**Background**

Machine-tool builders and rebuilders need a closed AC servo motor for ball screws and belt-driven feed axes. We sell from a catalogue, so the motor must bolt straight onto standard machine faces and run on the drives our customers already own. We are an electrical-machine works with machining, press, winding and assembly shops. Regular suppliers provide forgings, castings, extrusions, mouldings, sheet metal, springs, electronics, heat treatment and coatings.

**Goals**

- 37 N m held at standstill without end, 111 N m at peak, 2,000 rpm.
- Carry 2,000 N of belt pull at the middle of the shaft end. The bearings shall last 10,000 hours at rated speed under that pull.
- Hang from a hoist with the shaft level during fitting.
- 3,000 motors a year, at a works cost of no more than 900 euros each.

**Constraints**

- Drive: 600 V DC link, 23 A continuous, 69 A peak, block commutation for six poles. It reads three Hall position signals, a three-phase brushless tachogenerator of 20 V at 1,000 rpm, and a thermistor trip.
- Machine face: IEC FF215, 190 mm square, with a 180 mm spigot and four 14 mm holes on a 215 mm circle.
- Shaft end: 38 mm diameter, 80 mm long, with a 10 x 8 mm key and an M12 centre thread.
- No more than 420 mm behind the flange face, and no more than 175 mm above the shaft axis, cable fittings included.
- No more than 50 kg.
- Power cables arrive with M25 or M32 glands. Signals use a 12-pin M23 connector.
- Coolant splash and fine swarf: IP64. Ambient air up to 40 °C.

The designer's answer:

**What the drive and the belt ask for**

The drive sets the winding. It gives 23 A for 37 N m and 69 A for 111 N m, so the motor needs at least 37 / 23 = 1.61 N m/A. I wind for 1.7 N m/A. At 2,000 rpm (209 rad/s) that makes 1.7 x 209 = 355 V, which leaves room under the 600 V link.

The belt sets the front bearing. Its centre lies 29 mm behind the flange face and the rear one's 313 mm behind, while the pull acts 40 mm in front. The front bearing carries 2,000 x 353 / 284 = 2,490 N, plus about 70 N of rotor weight.

**Getting 37 N m into a 190 mm frame**

The stator core is 175 mm outside, 110 mm in the bore and 160 mm long. At 37 N m the shear stress in the gap is 37 / (2π x 0.055² x 0.16) = 12 kPa, modest enough for a closed motor without a fan. A fan would allow a shorter core, but it needs a supply of its own and would draw in coolant and swarf.

Ferrite magnets are cheaper, but have about 0.4 of the remanence of samarium-cobalt. The core would have to grow to about 160 / 0.4 = 400 mm, which leaves no length for bearings within the 420 mm. So the rotor carries 72 samarium-cobalt tiles, 4 mm thick. At 2,000 rpm a 20 g tile pulls outward with 0.02 x 0.052 x 209² = 45 N, under 0.1 MPa on its bond, where epoxy bears several; adhesive and two layers of glass tape hold it. The tape is 108 mm across, so the running gap is 1 mm.

**Smooth torque from one rotor sheet**

Magnets in straight rows would cog against the 36 slots. Skewed magnets cost more, and four different sheets would need four dies. I use one sheet with four keyways. Each of four bonded packets sits on another keyway, which shifts its row 2.5° from the next. The cost aim decides this: one die does the work of four.

Both cores are stamped from 0.5 mm M400-50A steel, 320 sheets each, bonded and then ground on their seats. The winding has 12 turns of three 1.25 mm wires per coil. At 23 A that is 23 / 3.68 = 6.2 A/mm². PPSU liners, wedges and phase separators insulate it.

**Heat out, torque out: the housing**

A keyed stator with a loose fit would leave an air film in the path of the heat. I shrink the housing on instead, with 0.25 mm of interference. At 110 °C the aluminium outgrows the steel by 11e-6 x 175 x 90 = 0.17 mm. At the loose end of the tolerances 0.06 mm remains, which I estimate still holds over 1,000 N m. An M8 set screw only clocks the stack.

The housing is extruded 6063-T6, sawn to 255 mm, with hollow corners. It weighs about 5.6 kg. The same shape in cast iron would add about 9 kg to a motor of some 43 kg and break the 50 kg limit. The shrink also opens the front register, so that is bored 0.1 mm under size.

**A flange with bolts and screws in the same corners**

The mounting holes and the screws that hold the front shield to the housing both want the corners. I put them in line. The M8 screws pass through the 14 mm mounting holes and seat on a foot 48 mm behind the flange's bolt seats. The mounting bolts then go in from the open corner pockets. The heads of the M8 screws take 8 mm of the 48, which leaves 40 mm. An M12 x 30 bolt, 37.5 mm long with its head, goes in straight.

The pockets undercut the casting, so the shield is gravity die cast in A356 with four corner slides. Pressure die casting suits the thinner rear shield, rear cover, terminal box, lid and signal outlet, all in A380.

**Shaft and bearings**

The front bearing is a 6208 with a rating of about 30 kN. Its life is (30 / 2.56)³ million turns, or about 13,000 h at 2,000 rpm. A 6008, at about 17 kN, would reach only some 2,400 h. The 6208 locates the shaft between a shoulder and a circlip, and a steel cap clamps its outer ring. The rear 6206 floats against a wave spring.

The shaft is C45. At the circlip groove, 37.5 mm across, the belt bends it with up to 2,000 x 60 = 120 N m, or 23 MPa. Stiffness and standard seats set its size, not strength.

**Feedback that lines up with the poles**

Position sensors are useless if they are clocked wrongly. The rotor keys, the pin of the feedback hub and the flats for both magnet rings lie in one line. On the still side, a notch clocks the tachogenerator, and uneven screw circles let the rear shield and the Hall board fit one way only. The three Hall switches stand 80° apart, which is 240 electrical degrees. Slots in the turned aluminium carrier allow 10° of fine timing each way.

**Cables within the height**

A gland in the lid would add 29 mm to a height of 155 mm and pass the 175 mm limit. The M32 entry therefore goes in the side wall, with a reducer for M25 glands. The phase leads rise through a window just behind the rear end winding. Signals leave through a separate outlet behind the box, away from the power leads, to the M23 socket.

**Keeping coolant out**

A lip seal runs on the shaft. Round cords in both end faces of the housing pass outside its hollows and inside its corner screws. The box and lid gaskets each have a metal stop that sets their squeeze at 20%. The box's feet are bare, so the same stop carries the earth.

**Lifting**

One eyebolt over the middle would be simplest, but the housing wall there is 7.5 mm and an M8 eyebolt wants 15 mm of thread. So an eyebolt stands in the front shield and a 4 mm steel lug on the rear cover.

**Building and servicing it**

The wound stator goes into the hot housing. The front bearing and cap are fitted to the shield on the bench. The shield is pressed onto the finished rotor and the circlip follows through the empty seal bore. This group enters the stator from the front. The rear shield, feedback unit, cover and terminal box follow, and the shaft seal goes in near the end.

The seal can be changed from outside. The rear cover comes off without disturbing the rear bearing, because the shield has its own screws.

**Check against the brief**

- Standstill and peak torque, 2,000 rpm: the voltage sum fits the drive. The torques aren't shown yet: 1.7 N m/A gives 39 and 117 N m, only 6% over the need, before the losses from hot magnets and, at 69 A, saturated teeth. Both must be worked out from the magnetic field before release, and the winding or core changed if they fall short; temperature rise to be tested.
- Belt pull: met, 23 MPa of bending at the groove. Times 4 for its notch that is 92 MPa, with 11 MPa of plain torsion at peak torque, against about 250 MPa of fatigue strength for C45.
- Bearing life: met by calculation, 13,000 h; grease life to be tested.
- Hanging level: to be tested. Above the core's middle, the line between the lifting points passes about 13 mm beside the axis, so the motor will roll a few degrees.
- Drive signals: the types and pole count match; timing to be set on each motor.
- Machine face and shaft end: met, 190 mm square with a 180 mm spigot and four 14 mm holes on 215 mm; 38 x 80 mm with a 10 x 8 mm key and M12.
- Length: met, 377 mm over the screw heads, or 381 mm with the thicker lug. Height: met, 155 mm.
- Mass: met; specified as 39 kg, though my sum of the pieces is nearer 43 kg.
- Cable fittings: met, M32 or M25, and M23 with 12 pins.
- IP64 and 40 °C ambient: to be tested.
- Volume: the dies and the extrusion suit 3,000 a year.
- Cost: not costed, so the 900 euros are still open; parts and working hours must be priced before release. The single rotor sheet, the extruded housing and the die castings serve it.

The lug is the weak spot. Pulled straight across its plane it yields at about 355 x 96 / 53.5 = 640 N, only 1.5 times the motor's weight, so sling legs must stay steep. Lifting parts usually get at least four times, so before release the lug must become 8 mm thick, which bears 4 x 640 = 2,560 N, six times the weight. It needs longer screws, and their threads have to be checked for the same pull. The signal plug sits 7 mm in front of it and must be off during lifting. I estimate 120 °C under the rear cover before the thermistors trip, so the board's plugs must be chosen to bear that. Stamping the rotor sheet from its own strip wastes the disc left from the stator bore. That disc is 110 mm across and the rotor sheet 101 mm over its ribs, so the sheet must be stamped from it. The model doesn't have these changes yet: it still has the 4 mm lug with the shorter screws, and the rotor sheet stamped from its own strip.

design.py (build123d, millimetres) builds the pieces and their assembly, and ends with product, the parts list, where each made piece names the folder of its shop programs. Its other words: bodies: what moves as one, the first standing still; joins: how the copies of a body hold; joints: a tree, each at 0 in the pose drawn; flexible: thin and springy; order: each copy with the way it comes from, and how far; show: about six seconds of the product at work; stands: false if it is held, hung or bolted down; mounted: what a wall, door or bench holds; yearly: how many are made in a year; spec: the ratings, loads, sizes and flows of such a product; drives: what moves each axis; harnesses: wires and cables with their ends, holds and runs, cut to length; tolerances: datums, sizes and fits that matter, by piece. Part 1 of 3:

FILE: design.py
"""Brushless AC servo motor with a 190 mm flange: six poles, 37 N m, 2000 rpm, tachogenerator and Hall sensors.

Pieces on the shaft's axis are built about their own z, which points to the shaft end; their y points up.
A station (..._X) is a place along the axis, from the flange face. Turned outlines are lists of (diameter, z).
"""

import functools
import math

from build123d import *


# ---------------------------------------------------------------- body
BODY = 190
HALF = BODY / 2
EDGE_CHAMFER = 21
EDGE_R = 2
SEAM = 0.5  # chamfer at the joints of the body
LEAD_IN = 0.8
FRONT_L, HOUSING_L, COVER_L = 70, 255, 40
HOUSING_X = -FRONT_L
COVER_X = HOUSING_X - HOUSING_L
END_X = COVER_X - COVER_L
CLEAR = {2.5: 2.9, 3: 3.4, 4: 4.5, 5: 5.5, 6: 6.6, 8: 9}  # clearance holes
CAST_STOCK, DIE_STOCK = 1.2, 0.6  # left for machining on gravity and pressure die castings

# Both shields sit in the housing on like registers
REGISTER_D, REGISTER_PLAY, REGISTER_L, REGISTER_DEPTH = 178, 0.04, 8, 9
REGISTER_GROWTH = 0.1  # the housing's front register is bored under size, and the shrunk-in stator opens it
FRONT_REGISTER_D = REGISTER_D - REGISTER_GROWTH
# A round cord in each end face of the housing seals outside its voids and inside its screws
CORD_D, CORD_GROOVE_W, CORD_GROOVE_DEPTH = 1.5, 2, 1.15
CORD_INSET, CORD_LOOP_R, CORD_BEND_R = 2.6, 6, 4

# ---------------------------------------------------------------- bearings and seal
FRONT_BEARING = (40, 80, 18)  # 6208, locating
REAR_BEARING = (30, 62, 16)  # 6206, floating
BEARING_BALLS = 9
FRONT_BEARING_X, REAR_BEARING_X = -20, -305  # their front faces
CAP_X = FRONT_BEARING_X - FRONT_BEARING[2]
SPRING_X = REAR_BEARING_X - REAR_BEARING[2]
SPRING_D, SPRING_BORE, SPRING_T, SPRING_ROOM, SPRING_PRESS = 61, 52, 0.5, 3, 0.2
SEAL_D, SEAL_W, SEAL_X, SEAL_PRESS = 55, 7, -8, 0.25  # DIN 3760 A 40 x 55 x 7
CIRCLIP_GROOVE_D, CIRCLIP_GROOVE_W, CIRCLIP_T = 37.5, 1.85, 1.75  # DIN 471, 40 x 1.75
CAP_D, CAP_T, CAP_SPIGOT_L, CAP_BORE, RING_RELIEF_D = 105, 7, 3, 49, 71
CAP_SCREW, CAP_CIRCLE = 4, 90
CAP_SEAL_T, CAP_SPOT_D = 1, 7.5  # a bonded washer seals each cap screw

# ---------------------------------------------------------------- front shield: flange IEC 60072 FF215
BOLT_CIRCLE, BOLT_HOLE = 215, 14
CORNER = BOLT_CIRCLE / 2 * math.cos(math.radians(45))  # the corner screws stand in line with the bolt holes
SPIGOT_D, SPIGOT_H = 180, 4
FLANGE_T, FOOT_T, SPOT_STOCK, FLANGE_CHAMFER = 12, 10, 1.8, 0.8
BOLT_SEAT_D, BOLT_SEAT_SWEEP_D, BOLT_SEAT_H = 26, 80, 6  # flat seats for M12 washers behind the flange, DIN 974
BOLT_SEAT_CIRCLE = BOLT_CIRCLE - BOLT_SEAT_D + BOLT_SEAT_SWEEP_D
POCKET_FLOOR, POCKET_R, POCKET_DRAFT = 93.5, 4, 1.5
DISH_D, DISH_FLOOR_D, DISH_Z = 169, 164, -14
BOSS_FOOT_D, BOSS_D, BOSS_Z = 110, 103, -8
STEP_D, STEP_Z = 78, -7
MOAT_D, MOAT_W, MOAT_DEPTH = 63.5, 2.5, 1.2  # drip groove round the seal
EJECTOR_D, EJECTOR_DEPTH = 9, 0.4
FRONT_WEB_Z, FRONT_HUB_D, FRONT_HUB_Z = -21, 103, -40
FRONT_ROOM_D, FRONT_MOUTH_D = 167, 170
SEAL_STOP_D, SEAL_STOP_T = 53, 2  # it passes the bearing's press sleeve and the opened circlip
FEEDER_D = 54  # the hub's riser stands in the seal's bore, and is bored away
FRONT_RIB_T, FRONT_RIB_Z = 4.5, -35
EYE_X, EYE_Y, EYE_TURN = -15, -37, -18
EYE_D, EYE_BORE, EYE_COLLAR_D, EYE_THREAD, EYE_SHANK = 36, 20, 20, 8, 13  # DIN 580 M8
EYE_TAP_DEPTH, EYE_BOSS_H = 15, 12

# ---------------------------------------------------------------- stator
CORE_X, CORE_L = -85, 160
CORE_END_X = CORE_X - CORE_L
SHEET_T = 0.5
SHEETS = round(CORE_L / SHEET_T)
# The housing is shrunk on at 160 C. The least interference, 0.24, leaves 0.06 at 110 C, which still holds over 1000 N m.
STATOR_D, STATOR_BORE, STATOR_SHRINK = 175, 110, 0.25
LOCK_X, LOCK_SCREW, LOCK_L, LOCK_NOTCH_W = -231, 8, 10, 8.2  # a set screw under the terminal box clocks the stack while the housing cools
SLOTS, TOOTH_W, SLOT_MOUTH, SLOT_TIP_R, SLOT_FLOOR_R = 36, 4.8, 2.6, 56.2, 75.5
HALF_PITCH = math.pi / SLOTS
FIRST_SLOT = 180 / SLOTS  # a tooth stands under the notch, and in line with each Hall switch
SLOT_CENTRE = (SLOT_FLOOR_R + TOOTH_W / 2) / (1 + math.sin(HALF_PITCH))  # of the round floor between parallel teeth
SLOT_R = SLOT_FLOOR_R - SLOT_CENTRE
LINER_T, LINER_LEG, LINER_CUFF = 0.3, 15.1, 3  # the legs reach the tooth tips
LINER_L = CORE_L + 2 * LINER_CUFF
WEDGE_T, WEDGE_LEG, WEDGE_CENTRE = 0.5, 3, 58.2  # a U inside the liner; the way from wire to iron through the lap is 5 long
HEAD_D, HEAD_BORE, HEAD_GAP, HEAD_R = 161, 116, 6, 8  # end windings
FRONT_HEAD_L, REAR_HEAD_L, FRONT_HEAD_BORE = 35, 45, 124  # the front one is flared, and the wedges go in under it
WINDING_END_X = CORE_END_X - REAR_HEAD_L
HEAD_MID_R = (HEAD_D + HEAD_BORE) / 4
COIL_GROUPS, SEPARATOR_L, SEPARATOR_W, SEPARATOR_R = 9, 57, 40, 57.5
PTC_D, PTC_L, PTC_ANGLE = 4, 12, 15
PTC_ANGLES = [PTC_ANGLE + k * 360 / COIL_GROUPS for k in (-1, 0, 1)]  # in three coil groups side by side: one bead a phase

# ---------------------------------------------------------------- rotor
ROTOR_D, ROTOR_SEAT_D, ROTOR_PRESS = 99, 50, 0.03  # each of the four bonded packets goes on with about 30 kN
ROTOR_KEY_W, ROTOR_KEY_L, ROTOR_KEYWAY_DEPTH, ROTOR_KEY_XS = 6, 70, 3.5, (-121, -205)  # DIN 6885 A 6 x 6 x 70
SHEET_KEYWAY_W, SHEET_KEYWAY_DEPTH, PUNCH_R = 6.1, 2.8, 0.3
POLES, TILES_ACROSS, TILE_ROWS = 6, 3, 4
TILE_T, TILE_L, TILE_ARC, TILE_PITCH = 4, 39.5, 16.7, 17
PACKET_L, PACKET_SHEETS = CORE_L / TILE_ROWS, SHEETS // TILE_ROWS
POLE_RIB_H, POLE_ARC = 1, TILES_ACROSS * TILE_PITCH  # ribs between the poles set the tiles
ROW_SKEW = 360 / SLOTS / TILE_ROWS  # the rows are staggered over one slot pitch, against cogging
# Each packet sits on another of the sheet's four keyways, which turns it by whole poles and by its row's stagger.
PACKET_TURNS = [360 / POLES * poles + ROW_SKEW * (row - (TILE_ROWS - 1) / 2) for row, poles in enumerate((0, 1, 3, 4))]
BOND_T, BANDAGE_T = 0.1, 0.4  # adhesive under the tiles, two layers of tape over them; the running gap is 1
TILE_BORE = ROTOR_D + 2 * BOND_T
TILE_D = TILE_BORE + 2 * TILE_T
LIGHTENING_D, LIGHTENING_CIRCLE, INDEX_HOLE_D = 11, 68, 3
BALANCE_D, BALANCE_T, BALANCE_HOLES, BALANCE_HOLE_D, BALANCE_CIRCLE = 102, 8, 12, 8, 84
FRONT_RING_SEAT_D, REAR_RING_SEAT_D, BALANCE_PRESS = 49, 51, 0.04  # the seats are stepped, so that nothing is forced over another's

# ---------------------------------------------------------------- shaft: end DIN 748 38 k6 x 80, key DIN 6885 A, centre DIN 332 DS M12
SHAFT_END_D, SHAFT_END_L, K_FIT = 38, 80, 0.01
KEY_W, KEY_H, KEY_L, KEYWAY_DEPTH, KEY_X = 10, 8, 70, 5, 41
KEY_PRESS = 0.03  # P9
KEY_HOLE_D, KEY_HOLE_X = 4, 58
CENTRE_THREAD, CENTRE_DEPTH, CENTRE_MOUTH_D = 12, 28, 18
FRONT_SHOULDER_D, COLLAR_D, COLLAR_L, REAR_SHOULDER_D = 48, 58, 8, 37
SEAT_X, COLLAR_X, SEAT_LEAD = CORE_X + BALANCE_T + 2, CORE_END_X - BALANCE_T, 1.5
TAIL_D, TAIL_PLAY, TAIL_X = 22, 0.02, -343  # seat of the feedback hub
TAIL_THREAD, TAIL_DEPTH, TAIL_MOUTH_D = 6, 14, 8

# ---------------------------------------------------------------- housing
EXTRUDED_BORE = 172  # behind the stator's seat; the step is its stop
VOID_WALL, VOID_INNER_R, VOID_WEB, VOID_FROM, VOID_R = 5, 93.5, 16, 38, 2  # hollow corners
CORNER_SCREW, CORNER_TAP_DEPTH = 8, 23
PLATE_L, PLATE_W, PLATE_T, PLATE_R = 75, 28, 0.5, 1
RIVET_PITCH, RIVET_D, RIVET_L, RIVET_HOLE_DEPTH, PLATE_HOLE = 67, 2, 4, 4, 2.3
TOP_PLATE_X, SIDE_PLATE_X, SIDE_PLATE_UP = -191, -114.5, 41
TAG_X, TAG_L, TAG_W, TAG_R, TAG_PITCH = -272, 46, 22, 3, 40

# ---------------------------------------------------------------- rear shield
REAR_WEB_T, REAR_FLANGE_D, REAR_RIM_BORE = 5, 181.2, 169
EAR_TIP_D, EAR_W = 200, 18
SHIELD_SCREW, SHIELD_CIRCLE, SHIELD_TAP_DEPTH = 5, 190, 13
SHIELD_ANGLES = (46.5, 135, 225, 315)  # uneven, so that the shield fits one way only
REAR_HUB_D, REAR_HUB_Z, REAR_LIP_BORE = 72, 22, 32
REAR_RIBS, REAR_RIB_T, REAR_RIB_Z, REAR_FLOOR_Z = 12, 3, 7, -1
PILOT_D, PILOT_PLAY, PILOT_H, PILOT_BORE = 80, 0.04, 2, 75
GROMMET_HOLE, GROMMET_D, GROMMET_BORE, GROMMET_LIP = 8, 10, 2.4, 1.5
REAR_BOSS_D = 9

# ---------------------------------------------------------------- feedback unit
# Keys, a pin and two flats clock both magnet rings to the rotor's poles. Notches and uneven screws clock the
# tachogenerator's stator and the Hall switches to the winding. The timing slots trim what the plays leave, under 3 degrees.
CARRIER_X = COVER_X - REAR_WEB_T
CARRIER_D, CARRIER_L, CARRIER_FLANGE_D, CARRIER_FLANGE_T, CARRIER_STOP_D = 90, 22, 112, 3, 74
TIMING_SCREW, TIMING_CIRCLE, TIMING_ARC, TIMING_ANGLES = 4, 101, 20, (0, 120, 240)
NOTCH_W, NOTCH_DEPTH, NOTCH_ANGLE = 10, 5.5, 258
TACHO_D, TACHO_BORE, TACHO_L, TACHO_X, TACHO_SLOTS = 78, 50, 10, -336, 18
TACHO_SLOT_D, TACHO_SLOT_CIRCLE, TACHO_PRESS = 6, 61, 0.12  # the carrier goes on warm, and stays tight up to the thermistor's trip
TACHO_LOCK, TACHO_LOCK_L, TACHO_LOCK_X, TACHO_NOTCH_W = 4, 8, -339, 4.1  # its notch slides onto a set screw's tip, which clocks it
TACHO_SEAT_L = 7
TACHO_HEAD_D, TACHO_HEAD_BORE, TACHO_HEAD_L = 70, 53, 3.5
TACHO_RING_D, TACHO_RING_BORE, TACHO_RING_L = 49, 41, 8  # 80% as wide as its stator
HUB_X, HUB_L, HUB_NECK_Z, HUB_WALL_T = -332, 18, -13, 6  # it stops on the shaft's shoulder, 1.4 clear of the shield
HUB_PIN_D, HUB_PIN_L, HUB_PIN_DEPTH, HUB_PIN_X = 4, 8, 5, HUB_X - 3
HUB_SLOT_W, HUB_SLOT_L, RING_FLAT = 4.1, 5.6, 1
HUB_FLANGE_D, HUB_FLANGE_T = 46, 3  # the flange screens the Hall sensors from the tachogenerator
SENSOR_RING_BORE, SENSOR_RING_T = 32, 3
GLUE_PLAY = 0.06
BOARD_X = CARRIER_X - CARRIER_L
BOARD_T, BOARD_BORE, BOARD_SCREW, BOARD_HOLE, BOARD_CIRCLE = 1.6, 20, 3, 3.2, 82
BOARD_ANGLES, BOARD_TAP_DEPTH = (50, 170, 310), 5.2  # uneven, so that the board fits one way only
HALL_R = (HUB_FLANGE_D + SENSOR_RING_BORE) / 4
HALL_ANGLES = (330, 50, 130)  # 240 electrical degrees apart, each where two phase belts of the winding meet
SIGNALS = ("+15V", "GND", "HALL_U", "HALL_V", "HALL_W", "TACHO_U", "TACHO_V", "TACHO_W", "TACHO_N", "PTC_1", "PTC_2")
BOARD_SOCKETS = {"J1": (215, SIGNALS), "J2": (287, SIGNALS[5:9]), "J3": (88, SIGNALS[9:])}  # angle and nets

# ---------------------------------------------------------------- rear cover, lug and signal outlet
COVER_DRAFT, COVER_EDGE_R = 1, 1.2
COVER_WALL, POST_D = 4, 14
CLIP_R, CLIP_ANGLE, CLIP_REACH, CLIP_BORE, CLIP_T, CLIP_W = 68, 150, 9, 4, 1, 8
CLIP_X, CLIP_SCREW, CLIP_TAP_DEPTH = END_X + 11, 4, 7.2
LUG_T, LUG_REACH, LUG_ANGLE, LUG_EYE_R, LUG_FOOT_R, LUG_HOLE = 4, 50, 124, 18, 10, 20
LUG_AT, LUG_TAP_DEPTH, LUG_BOSS_D, LUG_BOSS_H = (48, 83), 14, 16, 21  # its own screw, in a boss of the cover
OUTLET_X, OUTLET_Y, OUTLET_SEAT = -345, -42, 94.2
OUTLET_W, OUTLET_H, OUTLET_NOSE, OUTLET_CHAMFER, OUTLET_ROOM_D, OUTLET_ROOF = 23, 32, 13.5, 6.5, 17, 3
OUTLET_FLANGE_T, OUTLET_MARGIN, OUTLET_SCREW = 2.5, 3, 2.5
OUTLET_HOLES = [(x, y) for x in (-10.5, 10.5) for y in (-10.5, 17)]
OUTLET_RIB_D, OUTLET_RIB_Z, OUTLET_TAP_DEPTH = 7, -6.5, 4.2  # ribs in the cover keep these threads blind
OUTLET_RING_D, OUTLET_RING_CORD, OUTLET_RING_DEPTH, OUTLET_RECESS_D, OUTLET_WAY_D = 18, 1.5, 1.2, 21.2, 14
SOCKET_UP, SOCKET_THREAD, SOCKET_FACE, SOCKET_SPOT_D, SOCKET_TAP_DEPTH, FINE_PITCH = 19, 16, 12.9, 24.4, 12, 1.5
SOCKET_TAIL, SOCKET_COLLAR, SOCKET_L, COUPLING_THREAD = 5, 3, 17, 23  # M23 signal connector, 12 pins
SOCKET_PIN_RINGS = ((6.2, 9), (2.2, 3))  # radius and count
PLUG_D, PLUG_L, PLUG_GAP = 26, 54, 2

# ---------------------------------------------------------------- terminal box
BOX_X, BOX_W, BOX_H, BOX_R, BOX_DRAFT = -267, 110, 47, 6, 3
BOX_WALL, BOX_FLOOR = 3, 3.4
BOX_GASKET_T, BOX_GASKET_W, BOX_FOOT_H, BOX_FOOT_D = 2, 100, 1.6, 10
BOX_GASKET_R, BOX_GASKET_BAND, WINDOW_GUARD = 17, 3.5, 2
BOX_Z = BODY + BOX_FOOT_H
EARTH_SPOT_D, EARTH_SPOT_DEPTH = 12, 0.4  # bare spot faces carry the earth from the box to the housing
BOX_SCREW, BOX_TAP_DEPTH = 5, 8.4
BOX_HOLES = [(x, y) for x in (-36, 36) for y in (-30, 30)]
WINDOW_AT, WINDOW_L, WINDOW_W, WINDOW_R = -34, 20, 42, 7  # way of the phase leads
PAD_W, PAD_Y = 88, 55.2
GLAND_AT, GLAND_UP, ENTRY_THREAD, GLAND_THREAD = 22, 24, 32, 25
REDUCER_D, REDUCER_T, GLAND_AF, GLAND_L, GLAND_BORE, GLAND_GRIP_D = 41, 4, 30, 25, 19, 11
BLIND_AT, BLIND_UP, BLIND_THREAD, BLIND_D = -26, 22, 16, 20
LID_H, LID_PITCH, LID_BOSS_R, LID_WELL_D, LID_WELL_DEPTH, LID_TAP_DEPTH = 10.5, 96, 6, 10, 5, 11
CORING_D, CORING_DEPTH, CORING_PITCH = 6, 32, 94
LID_GASKET_T, LID_GAP, LID_STOP_D = 1.5, 1.2, 8.5  # collars round the screws stop the lid on the box
LID_Z = BOX_Z + BOX_H + LID_GAP
# Terminal board and earth screw
TERMINAL_AT, TERMINAL_PITCH, STUD_PITCH, BOX_BOSS_D, BOX_BOSS_H = -6, 76, 19, 10, 12.5
TERMINAL_W, TERMINAL_H, TERMINAL_EAR_T = 20, 9, 5
STUD_COLLAR_H, STUD_L, STUD_ROOT, LUG_RING_T = 3, 15, 5, 1
EARTH_AT = (20, -38)

# ---------------------------------------------------------------- standard fasteners
PITCH = {2.5: 0.45, 3: 0.5, 4: 0.7, 5: 0.8, 6: 1, 8: 1.25, 12: 1.75}
TAP_DRILL = {2.5: 2.05, 3: 2.5, 4: 3.3, 5: 4.2, 6: 5, 8: 6.8, 12: 10.2}
CAP_HEAD = {4: (7, 3), 5: (8.5, 4), 6: (10, 5), 8: (13, 6)}  # ISO 4762: head, key
PAN_HEAD = {2.5: (5, 2.1), 3: (5.6, 2.4)}  # ISO 7045: head, height
WASHER = {4: (4.3, 9, 0.8), 5: (5.3, 10, 1), 6: (6.4, 12, 1.6)}  # ISO 7089
SPRING_WASHER_T = 0.5  # DIN 137, pressed flat
SERRATED_T, SERRATIONS = 0.6, 14  # DIN 6798 A, pressed flat
NUT_AF, NUT_H = 8, 4.7  # ISO 4032 M5

UP = (Align.CENTER, Align.CENTER, Align.MIN)
DOWN = (Align.CENTER, Align.CENTER, Align.MAX)


# ================================================================ sketches and patterns
def polar(radius, degrees):
    return radius * math.cos(math.radians(degrees)), radius * math.sin(math.radians(degrees))


def diagonals(circle):
    """Four places on a circle, toward the body's corners."""
    return [polar(circle / 2, 45 + 90 * k) for k in range(4)]


def slope(length, degrees):
    return length * math.tan(math.radians(degrees))


def facing_down(z):
    return Plane((0, 0, z), x_dir=(-1, 0, 0), z_dir=(0, 0, -1))


def half_section(outline):
    """The face to revolve about z, from (diameter, z) or (diameter, z, fillet radius)."""
    with BuildSketch(Plane.XZ) as section:
        with BuildLine():
            Polyline([(d / 2, z) for d, z, *_ in outline], close=True)
        make_face()
        for d, z, *radius in outline:
            if radius:
                fillet(section.vertices().sort_by_distance((d / 2, z, 0))[0], radius[0])
    return section.sketch


def body_corners(inset=0.0):
    flat = HALF - inset
    short = HALF - EDGE_CHAMFER - slope(inset, 22.5)
    return [(flat, -short), (flat, short), (short, flat), (-short, flat), (-flat, short), (-flat, -short), (-short, -flat), (short, -flat)]


def body_outline(inset=0.0):
    """The square with four chamfered edges that shield, housing and cover share."""
    with BuildSketch() as outline:
        Polygon(*body_corners(inset), align=None)
        fillet(outline.vertices(), EDGE_R)
    return outline.sketch


def drill_depth(d, tapped):
    """A blind hole is drilled two pitches deeper than its thread."""
    return tapped + 2 * PITCH[d]


@functools.cache
def blind_thread(d, depth):
    """A tapped blind hole that goes down from z = 0."""
    core, floor = TAP_DRILL[d], -drill_depth(d, depth)
    with BuildPart() as hole:
        revolve(half_section([(0, 0), (d, 0), (d, -depth), (core, -depth), (core, floor), (0, floor - slope(core / 2, 20))]), Axis.Z)
    return hole.part


def register_outline(seat_z, way):
    """A shield's register, from the seat to the tip."""
    d = REGISTER_D - REGISTER_PLAY
    steps = [(d, 0), (d, REGISTER_L - LEAD_IN), (d - 2 * LEAD_IN, REGISTER_L)]
    return [(across, seat_z + way * along) for across, along in steps]


def rib_pockets(hub_d, rim_d, ribs, rib_t, depth, root_r, bosses=()):
    """The drafted, filleted pockets between a shield's ribs; they go up from z = 0."""
    with BuildSketch() as plan:
        Circle(rim_d / 2)
        Circle(hub_d / 2, mode=Mode.SUBTRACT)
        with PolarLocations((hub_d + rim_d) / 4, ribs):
            Rectangle((rim_d - hub_d) / 2 + rib_t, rib_t, mode=Mode.SUBTRACT)
        for at in bosses:
            with Locations(at):
                Circle(REAR_BOSS_D / 2, mode=Mode.SUBTRACT)
        fillet(plan.vertices(), root_r + 1.5)
    with BuildPart() as pockets:
        for opening in plan.faces():
            with BuildPart() as pocket:
                extrude(opening, depth)
                draft(pocket.faces().filter_by(Plane.XY, reverse=True), Plane.XY, 3)
                fillet(pocket.edges().group_by(Axis.Z)[-1], root_r)
    return pockets.part


OUTSIDE_D = 250  # clear of the body's corners


# ================================================================ front shield
FRONT_TIP_Z = -FRONT_L - REGISTER_L
FOOT_Z = FOOT_T - FRONT_L
SEAL_STOP_Z = SEAL_X - SEAL_W
SPIGOT_OUTLINE = [(SPIGOT_D - 2 * LEAD_IN, SPIGOT_H), (SPIGOT_D, SPIGOT_H - LEAD_IN), (SPIGOT_D, 0)]
SEAL_BORE = [(SEAL_D + 1, STEP_Z), (SEAL_D, SEAL_X), (SEAL_D, SEAL_STOP_Z), (SEAL_STOP_D, SEAL_STOP_Z)]
FRONT_BEARING_BORE = [
    (FRONT_BEARING[1] + 2 * LEAD_IN, FRONT_HUB_Z), (FRONT_BEARING[1], FRONT_HUB_Z + LEAD_IN), (FRONT_BEARING[1], FRONT_BEARING_X),
    (RING_RELIEF_D, FRONT_BEARING_X), (RING_RELIEF_D, SEAL_STOP_Z - SEAL_STOP_T), (SEAL_STOP_D, SEAL_STOP_Z - SEAL_STOP_T)]


def pocket_section():
    """A corner pocket, seen along its floor; its walls open outward for the die's slide."""
    reach = OUTSIDE_D / 2
    flare = slope(reach - POCKET_FLOOR, POCKET_DRAFT)
    front, back = -FLANGE_T - SPOT_STOCK, FOOT_Z + SPOT_STOCK
    return half_section([(2 * POCKET_FLOOR, front, POCKET_R), (2 * POCKET_FLOOR, back, POCKET_R), (2 * reach, back - flare), (2 * reach, front + flare)])


@functools.cache
def front_shield_casting():
    stock = CAST_STOCK
    face, back, tip, hub = stock, -FRONT_L - stock, FRONT_TIP_Z - stock, FRONT_HUB_Z - stock
    with BuildPart() as casting:
        with BuildSketch(Plane.XY.offset(back)):
            add(body_outline())
        extrude(amount=face - back)
        # spigot and register
        revolve(half_section([(0, SPIGOT_H + stock), (SPIGOT_D + 2 * stock, SPIGOT_H + stock), (SPIGOT_D + 3 * stock, face, 1.5), (BODY - 2, face),
                              (BODY - 2, back), (REGISTER_D + 3 * stock, back, 2), (REGISTER_D + 2 * stock, tip), (0, tip)]), Axis.Z)
        # dish with its boss, round the neck of the riser
        revolve(half_section([
            (FEEDER_D - stock, SPIGOT_H + stock), (DISH_D, SPIGOT_H + stock), (DISH_FLOOR_D, DISH_Z, 3), (BOSS_FOOT_D, DISH_Z, 3), (BOSS_D, BOSS_Z, 2),
            (STEP_D + 2, BOSS_Z), (STEP_D, STEP_Z),
            (MOAT_D + MOAT_W, STEP_Z), (MOAT_D + 1, STEP_Z - MOAT_DEPTH), (MOAT_D - 1, STEP_Z - MOAT_DEPTH), (MOAT_D - MOAT_W, STEP_Z),
            (FEEDER_D, STEP_Z, 0.9)]), Axis.Z, mode=Mode.SUBTRACT)
        # cored bearing seat, and the room for the end winding
        revolve(half_section([
            (0, FRONT_BEARING_X - stock), (FRONT_BEARING[1] - 3 * stock, FRONT_BEARING_X - stock, 2), (FRONT_BEARING[1] - 2 * stock, hub),
            (FRONT_HUB_D, hub), (FRONT_HUB_D + 0.5, FRONT_RIB_Z), (FRONT_ROOM_D, FRONT_RIB_Z), (FRONT_MOUTH_D, tip), (0, tip)]), Axis.Z, mode=Mode.SUBTRACT)
        # ribs from the hub to the wall
        with Locations((0, 0, FRONT_RIB_Z)):
            add(rib_pockets(FRONT_HUB_D + 0.5, FRONT_ROOM_D, 4, FRONT_RIB_T, FRONT_WEB_Z - FRONT_RIB_Z, 2), rotation=(0, 0, 45), mode=Mode.SUBTRACT)
        # corner pockets for the mounting bolts and the corner screws
        for turn in range(45, 360, 90):
            extrude(pocket_section().rotate(Axis.Z, turn), HALF, both=True, mode=Mode.SUBTRACT)
        # boss under the eyebolt
        with Locations(Plane((EYE_Y, HALF, EYE_X), z_dir=(0, 1, 0))):
            Cone(EYE_COLLAR_D / 2 + slope(EYE_BOSS_H, 3), EYE_COLLAR_D / 2, EYE_BOSS_H, align=DOWN)
        # ejector marks
        with Locations((0, 0, BOSS_Z)), PolarLocations(CAP_CIRCLE / 2, 4):
            Cone(EJECTOR_D / 2 - EJECTOR_DEPTH / 2, EJECTOR_D / 2, EJECTOR_DEPTH, align=DOWN, mode=Mode.SUBTRACT)
    return casting.part


def make_front_shield():
    beyond = 2 * CAST_STOCK
    with BuildPart() as shield:
        add(front_shield_casting())
        # turned: flange face and spigot, back face and register, seats of seal and bearing
        revolve(half_section([(0, SPIGOT_H), *SPIGOT_OUTLINE, (OUTSIDE_D, 0), (OUTSIDE_D, SPIGOT_H + beyond), (0, SPIGOT_H + beyond)]), Axis.Z, mode=Mode.SUBTRACT)
        revolve(half_section([(OUTSIDE_D, -FRONT_L), *register_outline(-FRONT_L, -1), (0, FRONT_TIP_Z), (0, FRONT_TIP_Z - beyond), (OUTSIDE_D, FRONT_TIP_Z - beyond)]), Axis.Z, mode=Mode.SUBTRACT)
        revolve(half_section([(0, FRONT_HUB_Z - beyond), (BOSS_FOOT_D, FRONT_HUB_Z - beyond), (BOSS_FOOT_D, FRONT_HUB_Z), *FRONT_BEARING_BORE, *SEAL_BORE[::-1],
                              (SEAL_BORE[0][0], SPIGOT_H), (0, SPIGOT_H)]), Axis.Z, mode=Mode.SUBTRACT)
        flange = shield.faces().filter_by(Plane.XY).sort_by(lambda face: abs(face.center().Z))[0]
        chamfer(flange.outer_wire().edges(), FLANGE_CHAMFER)
        # seats of the mounting bolts
        with Locations((0, 0, -FLANGE_T)), Locations(diagonals(BOLT_SEAT_CIRCLE)):
            Cylinder(BOLT_SEAT_SWEEP_D / 2, BOLT_SEAT_H, align=DOWN, mode=Mode.SUBTRACT)
        # the bolt holes run on as spot faces for the corner screws
        with Locations(diagonals(BOLT_CIRCLE)):
            Cylinder(BOLT_HOLE / 2, -FOOT_Z, align=DOWN, mode=Mode.SUBTRACT)
            Cylinder(CLEAR[CORNER_SCREW] / 2, FRONT_L, align=DOWN, mode=Mode.SUBTRACT)
            Cone(BOLT_HOLE / 2, BOLT_HOLE / 2 + SEAM, SEAM, align=DOWN, mode=Mode.SUBTRACT)
        with Locations(diagonals(CAP_CIRCLE)):
            Cylinder(CLEAR[CAP_SCREW] / 2, -FRONT_HUB_Z, align=DOWN, mode=Mode.SUBTRACT)
            Cylinder(CAP_SPOT_D / 2, CAP_SEAL_T - BOSS_Z, align=DOWN, mode=Mode.SUBTRACT)
        with Locations(Plane((EYE_Y, HALF, EYE_X), z_dir=(0, 1, 0))):
            add(blind_thread(EYE_THREAD, EYE_TAP_DEPTH), mode=Mode.SUBTRACT)
    return shield.part


CAP_OUTLINE = [(FRONT_BEARING[1] - 0.1 - 2 * SEAM, 0), (FRONT_BEARING[1] - 0.1, -SEAM), (FRONT_BEARING[1] - 0.1, -CAP_SPIGOT_L),
               (CAP_D - 2 * SEAM, -CAP_SPIGOT_L), (CAP_D, -CAP_SPIGOT_L - SEAM), (CAP_D, -CAP_SPIGOT_L - CAP_T)]
CAP_INSIDE = [(RING_RELIEF_D, 0), (RING_RELIEF_D, -CAP_SPIGOT_L), (CAP_BORE, -CAP_SPIGOT_L), (CAP_BORE, -CAP_SPIGOT_L - CAP_T)]


def make_bearing_cap():
    # draws the front bearing's outer ring against the shield
    with BuildPart() as cap:
        revolve(half_section(CAP_OUTLINE + CAP_INSIDE[::-1]), Axis.Z)
        with Locations(diagonals(CAP_CIRCLE)):
            Hole(CAP_SCREW / 2)
    return cap.part


# ================================================================ housing
def housing_section():
    """The extruded profile: two voids at each corner, with a web between them for the screws."""
    with BuildSketch() as voids:
        add(body_outline(inset=VOID_WALL))
        Circle(VOID_INNER_R, mode=Mode.SUBTRACT)
        for turn in (0, 90):
            Rectangle(OUTSIDE_D, 2 * VOID_FROM, rotation=turn, mode=Mode.SUBTRACT)
            Rectangle(OUTSIDE_D, VOID_WEB, rotation=turn + 45, mode=Mode.SUBTRACT)
        blends = body_corners(VOID_WALL)
        fillet([v for v in voids.vertices() if all(math.dist((v.X, v.Y), at) > EDGE_R for at in blends)], VOID_R)
    with BuildSketch() as section:
        add(body_outline())
        Circle(EXTRUDED_BORE / 2, mode=Mode.SUBTRACT)
        add(voids.sketch, mode=Mode.SUBTRACT)
    return section.sketch


def cord_outline(outward=0.0):
    """What the sealing cord shuts in: the body's section, less a loop round each corner screw."""
    loop = CORD_LOOP_R - outward
    with BuildSketch() as outline:
        Polygon(*body_corners(CORD_INSET - outward), align=None)
        with PolarLocations((BOLT_CIRCLE + OUTSIDE_D) / 4, 4, 45):
            SlotCenterToCenter((OUTSIDE_D - BOLT_CIRCLE) / 2, 2 * loop, mode=Mode.SUBTRACT)
        fillet([v for v in outline.vertices() if math.hypot(v.X, v.Y) > BOLT_CIRCLE / 2 + 1], CORD_BEND_R + outward)
    return outline.sketch


def make_sealing_cord():
    path = cord_outline().wire()
    with BuildPart() as cord:
        with BuildSketch(Plane(path @ 0, z_dir=path % 0)):
            Circle(CORD_D / 2)
        sweep(path=path)
    return cord.part


REGISTER_BORE = [(REGISTER_D + 1.2, 0), (REGISTER_D, -1.5), (REGISTER_D, -REGISTER_DEPTH)]
FRONT_REGISTER_BORE = [(d - REGISTER_GROWTH, z) for d, z in REGISTER_BORE]
STATOR_SEAT = [(STATOR_D + 1, -REGISTER_DEPTH), (STATOR_D, -REGISTER_DEPTH - 2), (STATOR_D, CORE_END_X - HOUSING_X)]
TOP_RIVETS = [(side * RIVET_PITCH / 2, HALF, TOP_PLATE_X - HOUSING_X) for side in (-1, 1)]
SIDE_RIVETS = [(HALF, SIDE_PLATE_UP, SIDE_PLATE_X - HOUSING_X + side * RIVET_PITCH / 2) for side in (-1, 1)]
BOX_THREADS = [(y, HALF, BOX_X + x - HOUSING_X) for x, y in BOX_HOLES]
WINDOW_Z = BOX_X + WINDOW_AT - HOUSING_X
LOCK_THREAD = (0, HALF, LOCK_X - HOUSING_X)
SHIELD_HOLES = [polar(SHIELD_CIRCLE / 2, a) for a in SHIELD_ANGLES]


def make_housing():
    with BuildPart() as housing:
        extrude(housing_section(), HOUSING_L, dir=(0, 0, -1))
        chamfer([edge for end in housing.faces().filter_by(Plane.XY) for edge in end.outer_wire().edges()], SEAM)
        revolve(half_section([(0, 0), *FRONT_REGISTER_BORE, *STATOR_SEAT, (0, STATOR_SEAT[-1][1])]), Axis.Z, mode=Mode.SUBTRACT)
        revolve(half_section([(d, -HOUSING_L - z) for d, z in [(0, 0), *REGISTER_BORE, (0, -REGISTER_DEPTH)]]), Axis.Z, mode=Mode.SUBTRACT)
        rear = Plane((0, 0, -HOUSING_L), x_dir=(1, 0, 0), z_dir=(0, 0, -1))
        with BuildSketch(Plane.XY, rear):
            add(cord_outline(CORD_GROOVE_W / 2))
            add(cord_outline(-CORD_GROOVE_W / 2), mode=Mode.SUBTRACT)
        extrude(amount=-CORD_GROOVE_DEPTH, mode=Mode.SUBTRACT)
        with Locations(Plane.XY, rear), Locations(diagonals(BOLT_CIRCLE)):
            add(blind_thread(CORNER_SCREW, CORNER_TAP_DEPTH), mode=Mode.SUBTRACT)
        with Locations(rear), Locations([mirrored(at) for at in SHIELD_HOLES]):
            add(blind_thread(SHIELD_SCREW, SHIELD_TAP_DEPTH), mode=Mode.SUBTRACT)
        # threads for the stator's set screw and the terminal box, and the window for the phase leads
        with Locations(Plane(LOCK_THREAD, z_dir=(0, 1, 0))):
            Cylinder(LOCK_SCREW / 2, LOCK_L, align=DOWN, mode=Mode.SUBTRACT)
        with Locations([Plane(at, z_dir=(0, 1, 0)) for at in BOX_THREADS]):
            add(blind_thread(BOX_SCREW, BOX_TAP_DEPTH), mode=Mode.SUBTRACT)
            Cylinder(EARTH_SPOT_D / 2, EARTH_SPOT_DEPTH, align=DOWN, mode=Mode.SUBTRACT)
        with BuildSketch(Plane((0, HALF, WINDOW_Z), x_dir=(1, 0, 0), z_dir=(0, 1, 0))):
            RectangleRounded(WINDOW_W, WINDOW_L, WINDOW_R)
        extrude(amount=-HALF / 2, mode=Mode.SUBTRACT)
        with Locations([Plane(at, z_dir=(0, 1, 0)) for at in TOP_RIVETS] + [Plane(at, z_dir=(1, 0, 0)) for at in SIDE_RIVETS]):
            Cylinder(RIVET_D / 2, RIVET_HOLE_DEPTH, align=DOWN, mode=Mode.SUBTRACT)
    return housing.part


def label_plate(length, width, corner_r, hole_pitch):
    with BuildPart() as plate:
        with BuildSketch():
            RectangleRounded(length, width, corner_r)
            with GridLocations(hole_pitch, 0, 2, 1):
                Circle(PLATE_HOLE / 2, mode=Mode.SUBTRACT)
        extrude(amount=PLATE_T)
    return plate.part


def make_rating_plate():
    return label_plate(PLATE_L, PLATE_W, PLATE_R, RIVET_PITCH)


def make_number_tag():
    return label_plate(TAG_L, TAG_W, TAG_R, TAG_PITCH)


# ================================================================ stator
def slot_radius(inset, centre):
    """Of the circle about that place on a slot's middle line which stays inset from both teeth."""
    return centre * math.sin(HALF_PITCH) - TOOTH_W / 2 - inset


def flank(inset, back, centre=SLOT_CENTRE):
    """A point on a slot's upper flank, inset from the iron, that far back from where the round about centre begins."""
    r = slot_radius(inset, centre)
    return centre - r * math.sin(HALF_PITCH) - back * math.cos(HALF_PITCH), r * math.cos(HALF_PITCH) - back * math.sin(HALF_PITCH)


def flank_at(inset, x):
    return flank(inset, (flank(inset, 0)[0] - x) / math.cos(HALF_PITCH))


def mirrored(point):
    return point[0], -point[1]


def slot_room(inset, start):
    """The pear-shaped room of the slot on +x, closed straight across at its flank point start."""
    with BuildSketch() as room:
        with BuildLine():
            Polyline(flank(inset, 0), start, mirrored(start), mirrored(flank(inset, 0)))
            ThreePointArc(mirrored(flank(inset, 0)), (SLOT_FLOOR_R - inset, 0), flank(inset, 0))
        make_face()
    return room.sketch


def wedge_room(inset, leg):
    """The room of the slot on +x, from the round at its mouth to leg along its flanks."""
    root, tip = flank(inset, 0, WEDGE_CENTRE), flank(inset, -leg, WEDGE_CENTRE)
    with BuildSketch() as room:
        with BuildLine():
            Polyline(root, tip, mirrored(tip), mirrored(root))
            ThreePointArc(mirrored(root), (WEDGE_CENTRE - slot_radius(inset, WEDGE_CENTRE), 0), root)
        make_face()
    return room.sketch


def lock_notch():
    with BuildSketch() as notch, Locations((0, HALF - LOCK_L)):
        RectangleRounded(LOCK_NOTCH_W, 3.5, SEAM, align=(Align.CENTER, Align.MIN))
    return notch.sketch


def make_stator_sheet():
    with BuildPart() as sheet:
        with BuildSketch():
            Circle((STATOR_D + STATOR_SHRINK) / 2)
            Circle(STATOR_BORE / 2, mode=Mode.SUBTRACT)
            with PolarLocations(0, SLOTS, FIRST_SLOT):
                add(slot_room(0, flank_at(0, SLOT_TIP_R)), mode=Mode.SUBTRACT)
            with PolarLocations(SLOT_TIP_R, SLOTS, FIRST_SLOT):
                Rectangle(TOOTH_W, SLOT_MOUTH, mode=Mode.SUBTRACT)
            add(lock_notch(), mode=Mode.SUBTRACT)
        extrude(amount=SHEET_T)
    return sheet.part


def make_slot_liner():
    with BuildPart() as liner:
        with BuildSketch():
            add(slot_room(0, flank(0, LINER_LEG)))
            add(slot_room(LINER_T, flank(LINER_T, LINER_LEG + 1)), mode=Mode.SUBTRACT)
        extrude(amount=-LINER_L)
    return liner.part


def make_slot_wedge():
    with BuildPart() as wedge:
        with BuildSketch():
            add(wedge_room(LINER_T, WEDGE_LEG))
            add(wedge_room(LINER_T + WEDGE_T, WEDGE_LEG + 1), mode=Mode.SUBTRACT)
        extrude(amount=-LINER_L)
    return wedge.part


def make_phase_separator():
    with BuildPart() as leaf:
        Box(SEPARATOR_L, SEPARATOR_W, LINER_T, align=Align.MIN)
    return leaf.part


# A separator lies aslant between each two coil groups, right through the end winding.
SEPARATOR_PLACES = [Rot(0, 0, PTC_ANGLE + (k + 0.5) * 360 / COIL_GROUPS) * Location(Plane.YZ.offset(SEPARATOR_R)) for k in range(COIL_GROUPS)]


def make_stator_winding():
    # 18 full-pitch coils in star, 12 turns of 3 x 1.25 mm wire each: 1.7 N m/A, and 360 V at 2000 rpm
    # the wires of a slot, and each laced end winding, are drawn as one body
    inside = LINER_T + WEDGE_T
    side = [flank(LINER_T, 0), flank(LINER_T, -WEDGE_LEG, WEDGE_CENTRE), flank(inside, -WEDGE_LEG, WEDGE_CENTRE), flank(inside, 0, WEDGE_CENTRE)]
    with BuildSketch() as wires:
        with BuildLine():
            Polyline(side)
            Polyline([mirrored(point) for point in side])
            ThreePointArc(side[0], (SLOT_FLOOR_R - LINER_T, 0), mirrored(side[0]))
            ThreePointArc(side[-1], (WEDGE_CENTRE - slot_radius(inside, WEDGE_CENTRE), 0), mirrored(side[-1]))
        make_face()
    with BuildPart() as winding:
        with BuildSketch(Plane.XY.offset(HEAD_GAP + HEAD_R)):
            with PolarLocations(0, SLOTS, FIRST_SLOT):
                add(wires.sketch)
        extrude(amount=-CORE_L - 2 * (HEAD_GAP + HEAD_R))
        for bore, near, far in ((FRONT_HEAD_BORE, HEAD_GAP, FRONT_HEAD_L), (HEAD_BORE, -CORE_L - HEAD_GAP, -CORE_L - REAR_HEAD_L)):
            revolve(half_section([(bore, near), (HEAD_D, near, HEAD_R / 2), (HEAD_D, far, HEAD_R), (bore, far, HEAD_R)]), Axis.Z)
            with Locations((0, 0, min(near, far))), Locations(SEPARATOR_PLACES):
                Box(SEPARATOR_L, abs(far - near), LINER_T, align=Align.MIN, mode=Mode.SUBTRACT)
        with Locations([(*polar(HEAD_MID_R, a), -CORE_L - REAR_HEAD_L) for a in PTC_ANGLES]):
            Cylinder((PTC_D + GLUE_PLAY) / 2, PTC_L - 2, align=UP, mode=Mode.SUBTRACT)
    return winding.part


def make_thermistor():
    with BuildPart() as bead:
        Cylinder(PTC_D / 2, PTC_L, align=UP)
        fillet(bead.edges().filter_by(GeomType.CIRCLE), SEAM)
    return bead.part


# ================================================================ rotor
FRONT_JOURNAL_D, REAR_JOURNAL_D = FRONT_BEARING[0] + K_FIT, REAR_BEARING[0] + K_FIT
TAIL_SEAT_D = TAIL_D - TAIL_PLAY
KEYWAYS = [  # station, floor above the axis, and the key's width and length; all lie in line with the hub's pin
    (KEY_X, SHAFT_END_D / 2 - KEYWAY_DEPTH, KEY_W, KEY_L),
    *((x, ROTOR_SEAT_D / 2 - ROTOR_KEYWAY_DEPTH, ROTOR_KEY_W, ROTOR_KEY_L) for x in ROTOR_KEY_XS)]
HUB_PIN_FLOOR = TAIL_D / 2 - HUB_PIN_DEPTH
SHAFT_FRONT = [  # from the shaft end to the collar
    (SHAFT_END_D - 2, SHAFT_END_L), (SHAFT_END_D + K_FIT, SHAFT_END_L - 1), (SHAFT_END_D + K_FIT, 0),
    (FRONT_JOURNAL_D - 0.8, 0), (FRONT_JOURNAL_D, -1), (FRONT_JOURNAL_D, CAP_X),
    (FRONT_SHOULDER_D - 1, CAP_X), (FRONT_SHOULDER_D, CAP_X - SEAM), (FRONT_SHOULDER_D, SEAT_X + SEAT_LEAD),
    (FRONT_RING_SEAT_D, SEAT_X), (FRONT_RING_SEAT_D, CORE_X), (ROTOR_SEAT_D, CORE_X - SEAT_LEAD), (ROTOR_SEAT_D, CORE_END_X),
    (REAR_RING_SEAT_D, CORE_END_X - SEAT_LEAD), (REAR_RING_SEAT_D, COLLAR_X), (COLLAR_D, COLLAR_X)]

SHAFT_REAR = [  # from the tail to the collar
    (TAIL_SEAT_D - 2 * LEAD_IN, TAIL_X), (TAIL_SEAT_D, TAIL_X + LEAD_IN), (TAIL_SEAT_D, HUB_X),
    (REAR_JOURNAL_D - 1, HUB_X), (REAR_JOURNAL_D, HUB_X + 1), (REAR_JOURNAL_D, REAR_BEARING_X),
    (REAR_SHOULDER_D - 1, REAR_BEARING_X), (REAR_SHOULDER_D, REAR_BEARING_X + SEAM), (REAR_SHOULDER_D, COLLAR_X - 3 * COLLAR_L),
    (COLLAR_D, COLLAR_X - COLLAR_L)]


def make_shaft():
    with BuildPart() as shaft:
        revolve(half_section([(0, SHAFT_END_L), *SHAFT_FRONT, *SHAFT_REAR[::-1], (0, TAIL_X)]), Axis.Z)
        with BuildSketch(Plane.XY.offset(FRONT_BEARING_X)):
            Circle(FRONT_SHOULDER_D / 2)
            Circle(CIRCLIP_GROOVE_D / 2, mode=Mode.SUBTRACT)
        extrude(amount=CIRCLIP_GROOVE_W, mode=Mode.SUBTRACT)
        for x, floor, width, length in KEYWAYS:
            with BuildSketch(Plane((0, floor, x), x_dir=(0, 0, 1), z_dir=(0, 1, 0))):
                SlotCenterToCenter(length - width, width - KEY_PRESS)
            extrude(amount=KEY_H, mode=Mode.SUBTRACT)
        with Locations(Plane((0, HUB_PIN_FLOOR, HUB_PIN_X), z_dir=(0, 1, 0))):
            Cylinder(HUB_PIN_D / 2, HUB_PIN_L, align=UP, mode=Mode.SUBTRACT)
        with Locations((0, 0, SHAFT_END_L)):
            add(blind_thread(CENTRE_THREAD, CENTRE_DEPTH), mode=Mode.SUBTRACT)
            Cone(0, CENTRE_MOUTH_D / 2, slope(CENTRE_MOUTH_D / 2, 60), align=DOWN, mode=Mode.SUBTRACT)
        with Locations(Plane((0, 0, TAIL_X), z_dir=(0, 0, -1))):
            add(blind_thread(TAIL_THREAD, TAIL_DEPTH), mode=Mode.SUBTRACT)
            Cone(0, TAIL_MOUTH_D / 2, slope(TAIL_MOUTH_D / 2, 60), align=DOWN, mode=Mode.SUBTRACT)
    return shaft.part


def make_key():
    with BuildPart() as key:
        with BuildSketch():
            SlotOverall(KEY_L, KEY_W)
        extrude(amount=KEY_H)
        chamfer(key.faces().filter_by(Plane.XY).edges(), SEAM)
        with Locations((KEY_HOLE_X - KEY_X, 0, KEY_H)):
            CounterSinkHole(KEY_HOLE_D / 2, KEY_HOLE_D / 2 + SEAM, counter_sink_angle=90)
    return key.part


def make_rotor_key():
    with BuildPart() as key:
        with BuildSketch():
            SlotOverall(ROTOR_KEY_L, ROTOR_KEY_W)
        extrude(amount=ROTOR_KEY_W)
        chamfer(key.faces().filter_by(Plane.XY).edges(), PUNCH_R)
    return key.part


def ribbed_rim(d, pocket_arc):
    """The rotor's outline: a pocket for each pole on the diameter d, and ribs between the pockets."""
    with BuildSketch() as rim:
        Circle(d / 2 + POLE_RIB_H)
        with PolarLocations(0, POLES):
            Polygon((0, 0), polar(d, -pocket_arc / 2), polar(d, pocket_arc / 2), align=None, mode=Mode.SUBTRACT)
        Circle(d / 2)
    return rim.sketch


def rotor_rim():
    with BuildSketch() as rim:
        add(ribbed_rim(ROTOR_D, POLE_ARC))
        fillet(rim.edges().filter_by(GeomType.LINE).vertices(), PUNCH_R)
    return rim.sketch


def rotor_keyways():
    with BuildSketch() as keyways:
        for turn in PACKET_TURNS:
            with PolarLocations(ROTOR_SEAT_D / 2, 1, 90 - turn):
                RectangleRounded(2 * SHEET_KEYWAY_DEPTH, SHEET_KEYWAY_W, PUNCH_R)
    return keyways.sketch


def rotor_holes():
    with BuildSketch() as holes:
        with PolarLocations(LIGHTENING_CIRCLE / 2, POLES):
            Circle(LIGHTENING_D / 2)
        with Locations(polar(LIGHTENING_CIRCLE / 2, 90 - PACKET_TURNS[0])):  # marks the first keyway
            Circle(INDEX_HOLE_D / 2)
    return holes.sketch


def make_rotor_sheet():
    with BuildPart() as sheet:
        with BuildSketch():
            add(rotor_rim())
            Circle((ROTOR_SEAT_D - ROTOR_PRESS) / 2, mode=Mode.SUBTRACT)
            add([rotor_keyways(), rotor_holes()], mode=Mode.SUBTRACT)
        extrude(amount=SHEET_T)
    return sheet.part


def make_magnet_tile():
    with BuildPart() as tile:
        revolve(half_section([(TILE_BORE, 0), (TILE_D, 0), (TILE_D, -TILE_L), (TILE_BORE, -TILE_L)]).rotate(Axis.Z, -TILE_ARC / 2), Axis.Z, TILE_ARC)
    return tile.part


def ring(d, bore, height):
    """A plain ring on z = 0."""
    with BuildPart() as plain:
        with BuildSketch():
            Circle(d / 2)
            Circle(bore / 2, mode=Mode.SUBTRACT)
        extrude(amount=height)
    return plain.part


def make_magnet_adhesive():
    with BuildPart() as film:
        for row, turn in enumerate(PACKET_TURNS):
            with BuildSketch(Plane.XY.offset(-row * PACKET_L)), Locations(Rot(0, 0, turn)):
                add(ribbed_rim(TILE_BORE, POLE_ARC - TILE_PITCH + TILE_ARC))
                add(rotor_rim(), mode=Mode.SUBTRACT)
            extrude(amount=-PACKET_L)
    return film.part


def make_rotor_bandage():
    return ring(TILE_D + 2 * BANDAGE_T, TILE_D, CORE_L)


BALANCE_OUTLINE = [(BALANCE_D - 2 * SEAM, 0), (BALANCE_D, -SEAM), (BALANCE_D, -BALANCE_T + SEAM), (BALANCE_D - 2 * SEAM, -BALANCE_T)]


def balance_inside(seat_d):
    bore = seat_d - BALANCE_PRESS
    return [(bore + 2 * LEAD_IN, 0), (bore, -LEAD_IN), (bore, LEAD_IN - BALANCE_T), (bore + 2 * LEAD_IN, -BALANCE_T)]


def balancing_ring(seat_d):
    # clamps the rotor sheets and stops the outer tiles; its holes take the balancing weights
    with BuildPart() as disc:
        revolve(half_section(BALANCE_OUTLINE + balance_inside(seat_d)[::-1]), Axis.Z)
        with PolarLocations(BALANCE_CIRCLE / 2, BALANCE_HOLES):
            Hole(BALANCE_HOLE_D / 2)
    return disc.part


def make_front_balancing_ring():
    return balancing_ring(FRONT_RING_SEAT_D)


def make_rear_balancing_ring():
    return balancing_ring(REAR_RING_SEAT_D)


# ================================================================ bearings, seal and rings
def bearing_ring(size, inner):
    """One ring of a shielded deep-groove ball bearing; the balls count with the inner one, the shields with the outer."""
    bore, d, width = size
    pitch, ball = (bore + d) / 2, 0.3 * (d - bore)
    land, shoulder, middle = pitch - 0.6 * ball, pitch + 0.6 * ball, (0, 0, -width / 2)
    with BuildPart() as race:
        if inner:
            revolve(half_section([(bore, 0, 1), (land, 0), (land, -width), (bore, -width, 1)]), Axis.Z)
            with Locations(middle), PolarLocations(pitch / 2, BEARING_BALLS):
                Sphere(ball / 2, rotation=(0, 0, 90))
        else:
            side = [(d, 0, 1), (shoulder, 0), (shoulder, -SEAM), (land + 0.2, -SEAM), (land + 0.2, -1.5), (shoulder, -1.5)]
            revolve(half_section(side + [(across, -width - z, *r) for across, z, *r in side[::-1]]), Axis.Z)
            with Locations(middle):
                Torus(pitch / 2, ball / 2 + K_FIT, mode=Mode.SUBTRACT)
    return race.part


def make_circlip():
    with BuildPart() as clip:
        with BuildSketch():
            with Locations((0, -1)):
                Circle(CIRCLIP_GROOVE_D / 2 + 3.4)
            with Locations((0, CIRCLIP_GROOVE_D / 2 + 2.5)):
                RectangleRounded(15, 7, 2.5)
                Rectangle(3, 12, mode=Mode.SUBTRACT)
                with GridLocations(9, 0, 2, 1):
                    Circle(1.25, mode=Mode.SUBTRACT)
            Circle(CIRCLIP_GROOVE_D / 2, mode=Mode.SUBTRACT)
        extrude(amount=CIRCLIP_T)
    return clip.part


def make_wave_spring():
    # it preloads both bearings; free height 5, drawn as fitted, with its waves running straight across
    rise, quarter = SPRING_ROOM + SPRING_PRESS - SPRING_T, (SPRING_D + SPRING_BORE) / 8
    wave = [(k * quarter, rise * (k % 2 == 0)) for k in range(-3, 4)]
    with BuildPart() as spring:
        with BuildSketch(Plane.XZ):
            with BuildLine():
                under = Spline(wave, tangents=[(1, 0)] * len(wave))
                over = Spline([(x, z + SPRING_T) for x, z in wave], tangents=[(1, 0)] * len(wave))
                Line(under @ 0, over @ 0)
                Line(under @ 1, over @ 1)
            make_face()
        extrude(amount=SPRING_D, both=True)
        add(ring(SPRING_D, SPRING_BORE, 2 * SPRING_ROOM).moved(Pos(0, 0, -1)), mode=Mode.INTERSECT)
    return spring.part


def make_shaft_seal():
    lip, rim = FRONT_JOURNAL_D, SEAL_D + SEAL_PRESS
    with BuildPart() as seal:
        revolve(half_section([
            (rim, 0, SEAM), (rim, SEAM - SEAL_W), (SEAL_D - 1, -SEAL_W), (SEAL_D - 4, -SEAL_W), (SEAL_D - 4, -2), (lip + 6, -2),
            (lip + 6, -6), (lip + 2, -6), (lip, -5), (lip, -4.4), (lip + 3, -1.5), (lip + 1, 0),
            (lip + 5, 0), (lip + 6, -SEAM), (SEAL_D - 6, -SEAM), (SEAL_D - 5, 0)]), Axis.Z)
    return seal.part


def o_ring(bore, cord):
    with BuildPart() as rubber:
        Torus((bore + cord) / 2, cord / 2)
    return rubber.part


# ================================================================ rear shield
SPRING_SEAT_Z = SPRING_X - SPRING_ROOM - COVER_X
REAR_BEARING_BORE = [(REAR_BEARING[1] + 0.02 + 2 * LEAD_IN, REAR_HUB_Z), (REAR_BEARING[1] + 0.02, REAR_HUB_Z - LEAD_IN),
                     (REAR_BEARING[1] + 0.02, SPRING_SEAT_Z), (REAR_LIP_BORE, SPRING_SEAT_Z), (REAR_LIP_BORE, -REAR_WEB_T - 1)]
PILOT_SEAT_D = PILOT_D - PILOT_PLAY
PILOT_OUTLINE = [(PILOT_SEAT_D - 2 * SEAM, -REAR_WEB_T - PILOT_H), (PILOT_SEAT_D, SEAM - REAR_WEB_T - PILOT_H), (PILOT_SEAT_D, -REAR_WEB_T)]
REAR_THREADS = [polar(TIMING_CIRCLE / 2, a) for a in TIMING_ANGLES]


@functools.cache
def rear_shield_casting():
    stock = DIE_STOCK
    back, tip, hub = -REAR_WEB_T - stock, REGISTER_L + stock, REAR_HUB_Z + stock
    with BuildPart() as casting:
        with BuildSketch(Plane.XY.offset(back)) as plan:
            for turn in (45, 135):
                RectangleRounded(EAR_TIP_D, EAR_W, 4, rotation=turn)
            Circle(REAR_FLANGE_D / 2)
            fillet([v for v in plan.vertices() if math.hypot(v.X, v.Y) < REAR_FLANGE_D / 2 + 0.1 and abs(v.Y) > 1], 2)
        extrude(amount=stock - back, taper=2)
        # rim, hub and the pilot for the feedback carrier
        revolve(half_section([(0, 0), (REGISTER_D + 3 * stock, 0), (REGISTER_D + 2 * stock, tip), (REAR_RIM_BORE + 1, tip), (REAR_RIM_BORE, REAR_RIB_Z),
                              (REAR_HUB_D + 1, REAR_RIB_Z), (REAR_HUB_D, hub), (0, hub)]), Axis.Z)
        revolve(half_section([(PILOT_BORE - 4, back), (PILOT_BORE - 1, back, 0.8), (PILOT_BORE, back - PILOT_H), (PILOT_D + 2 * stock, back - PILOT_H),
                              (PILOT_D + 3 * stock, back, 0.8), (PILOT_D + 5, back), (PILOT_D, 0)]), Axis.Z)
        # ribs, and bosses for the threads
        with Locations(Plane((0, 0, REAR_RIB_Z), x_dir=(1, 0, 0), z_dir=(0, 0, -1))):
            add(rib_pockets(REAR_HUB_D + 1, REAR_RIM_BORE, REAR_RIBS, REAR_RIB_T, REAR_RIB_Z - REAR_FLOOR_Z, 1, [mirrored(at) for at in REAR_THREADS]), mode=Mode.SUBTRACT)
        revolve(half_section([(0, hub), (REAR_BEARING[1] - stock, hub), (REAR_BEARING[1] - 3 * stock, SPRING_SEAT_Z + stock, 1),
                              (REAR_LIP_BORE - stock, SPRING_SEAT_Z + stock), (REAR_LIP_BORE - 2 * stock, back), (0, back)]), Axis.Z, mode=Mode.SUBTRACT)
    return casting.part


def make_rear_shield():
    top, bottom = REAR_HUB_Z + 1, -REAR_WEB_T - PILOT_H
    with BuildPart() as shield:
        add(rear_shield_casting())
        revolve(half_section([(OUTSIDE_D, 0), *register_outline(0, 1), (HEAD_D, REGISTER_L), (HEAD_D, REAR_HUB_Z), *REAR_BEARING_BORE,
                              (0, REAR_BEARING_BORE[-1][1]), (0, top), (OUTSIDE_D, top)]), Axis.Z, mode=Mode.SUBTRACT)
        revolve(half_section([(0, bottom), *PILOT_OUTLINE, (OUTSIDE_D, -REAR_WEB_T), (OUTSIDE_D, bottom - 1), (0, bottom - 1)]), Axis.Z, mode=Mode.SUBTRACT)
        with Locations(SHIELD_HOLES):
            Hole(CLEAR[SHIELD_SCREW] / 2, top)
        with Locations(REAR_THREADS):
            Hole(TIMING_SCREW / 2, top)
        with Locations(polar(HEAD_MID_R, PTC_ANGLE)):
            Hole(GROMMET_HOLE / 2, top)
    return shield.part


def make_grommet():
    wall, lip = REAR_WEB_T + REAR_FLOOR_Z, GROMMET_LIP
    with BuildPart() as grommet:
        revolve(half_section([(GROMMET_BORE, -lip), (GROMMET_D, -lip, SEAM), (GROMMET_D, 0), (GROMMET_HOLE, 0), (GROMMET_HOLE, wall),
                              (GROMMET_D, wall), (GROMMET_HOLE, wall + lip), (GROMMET_BORE, wall + lip)]), Axis.Z)
    return grommet.part
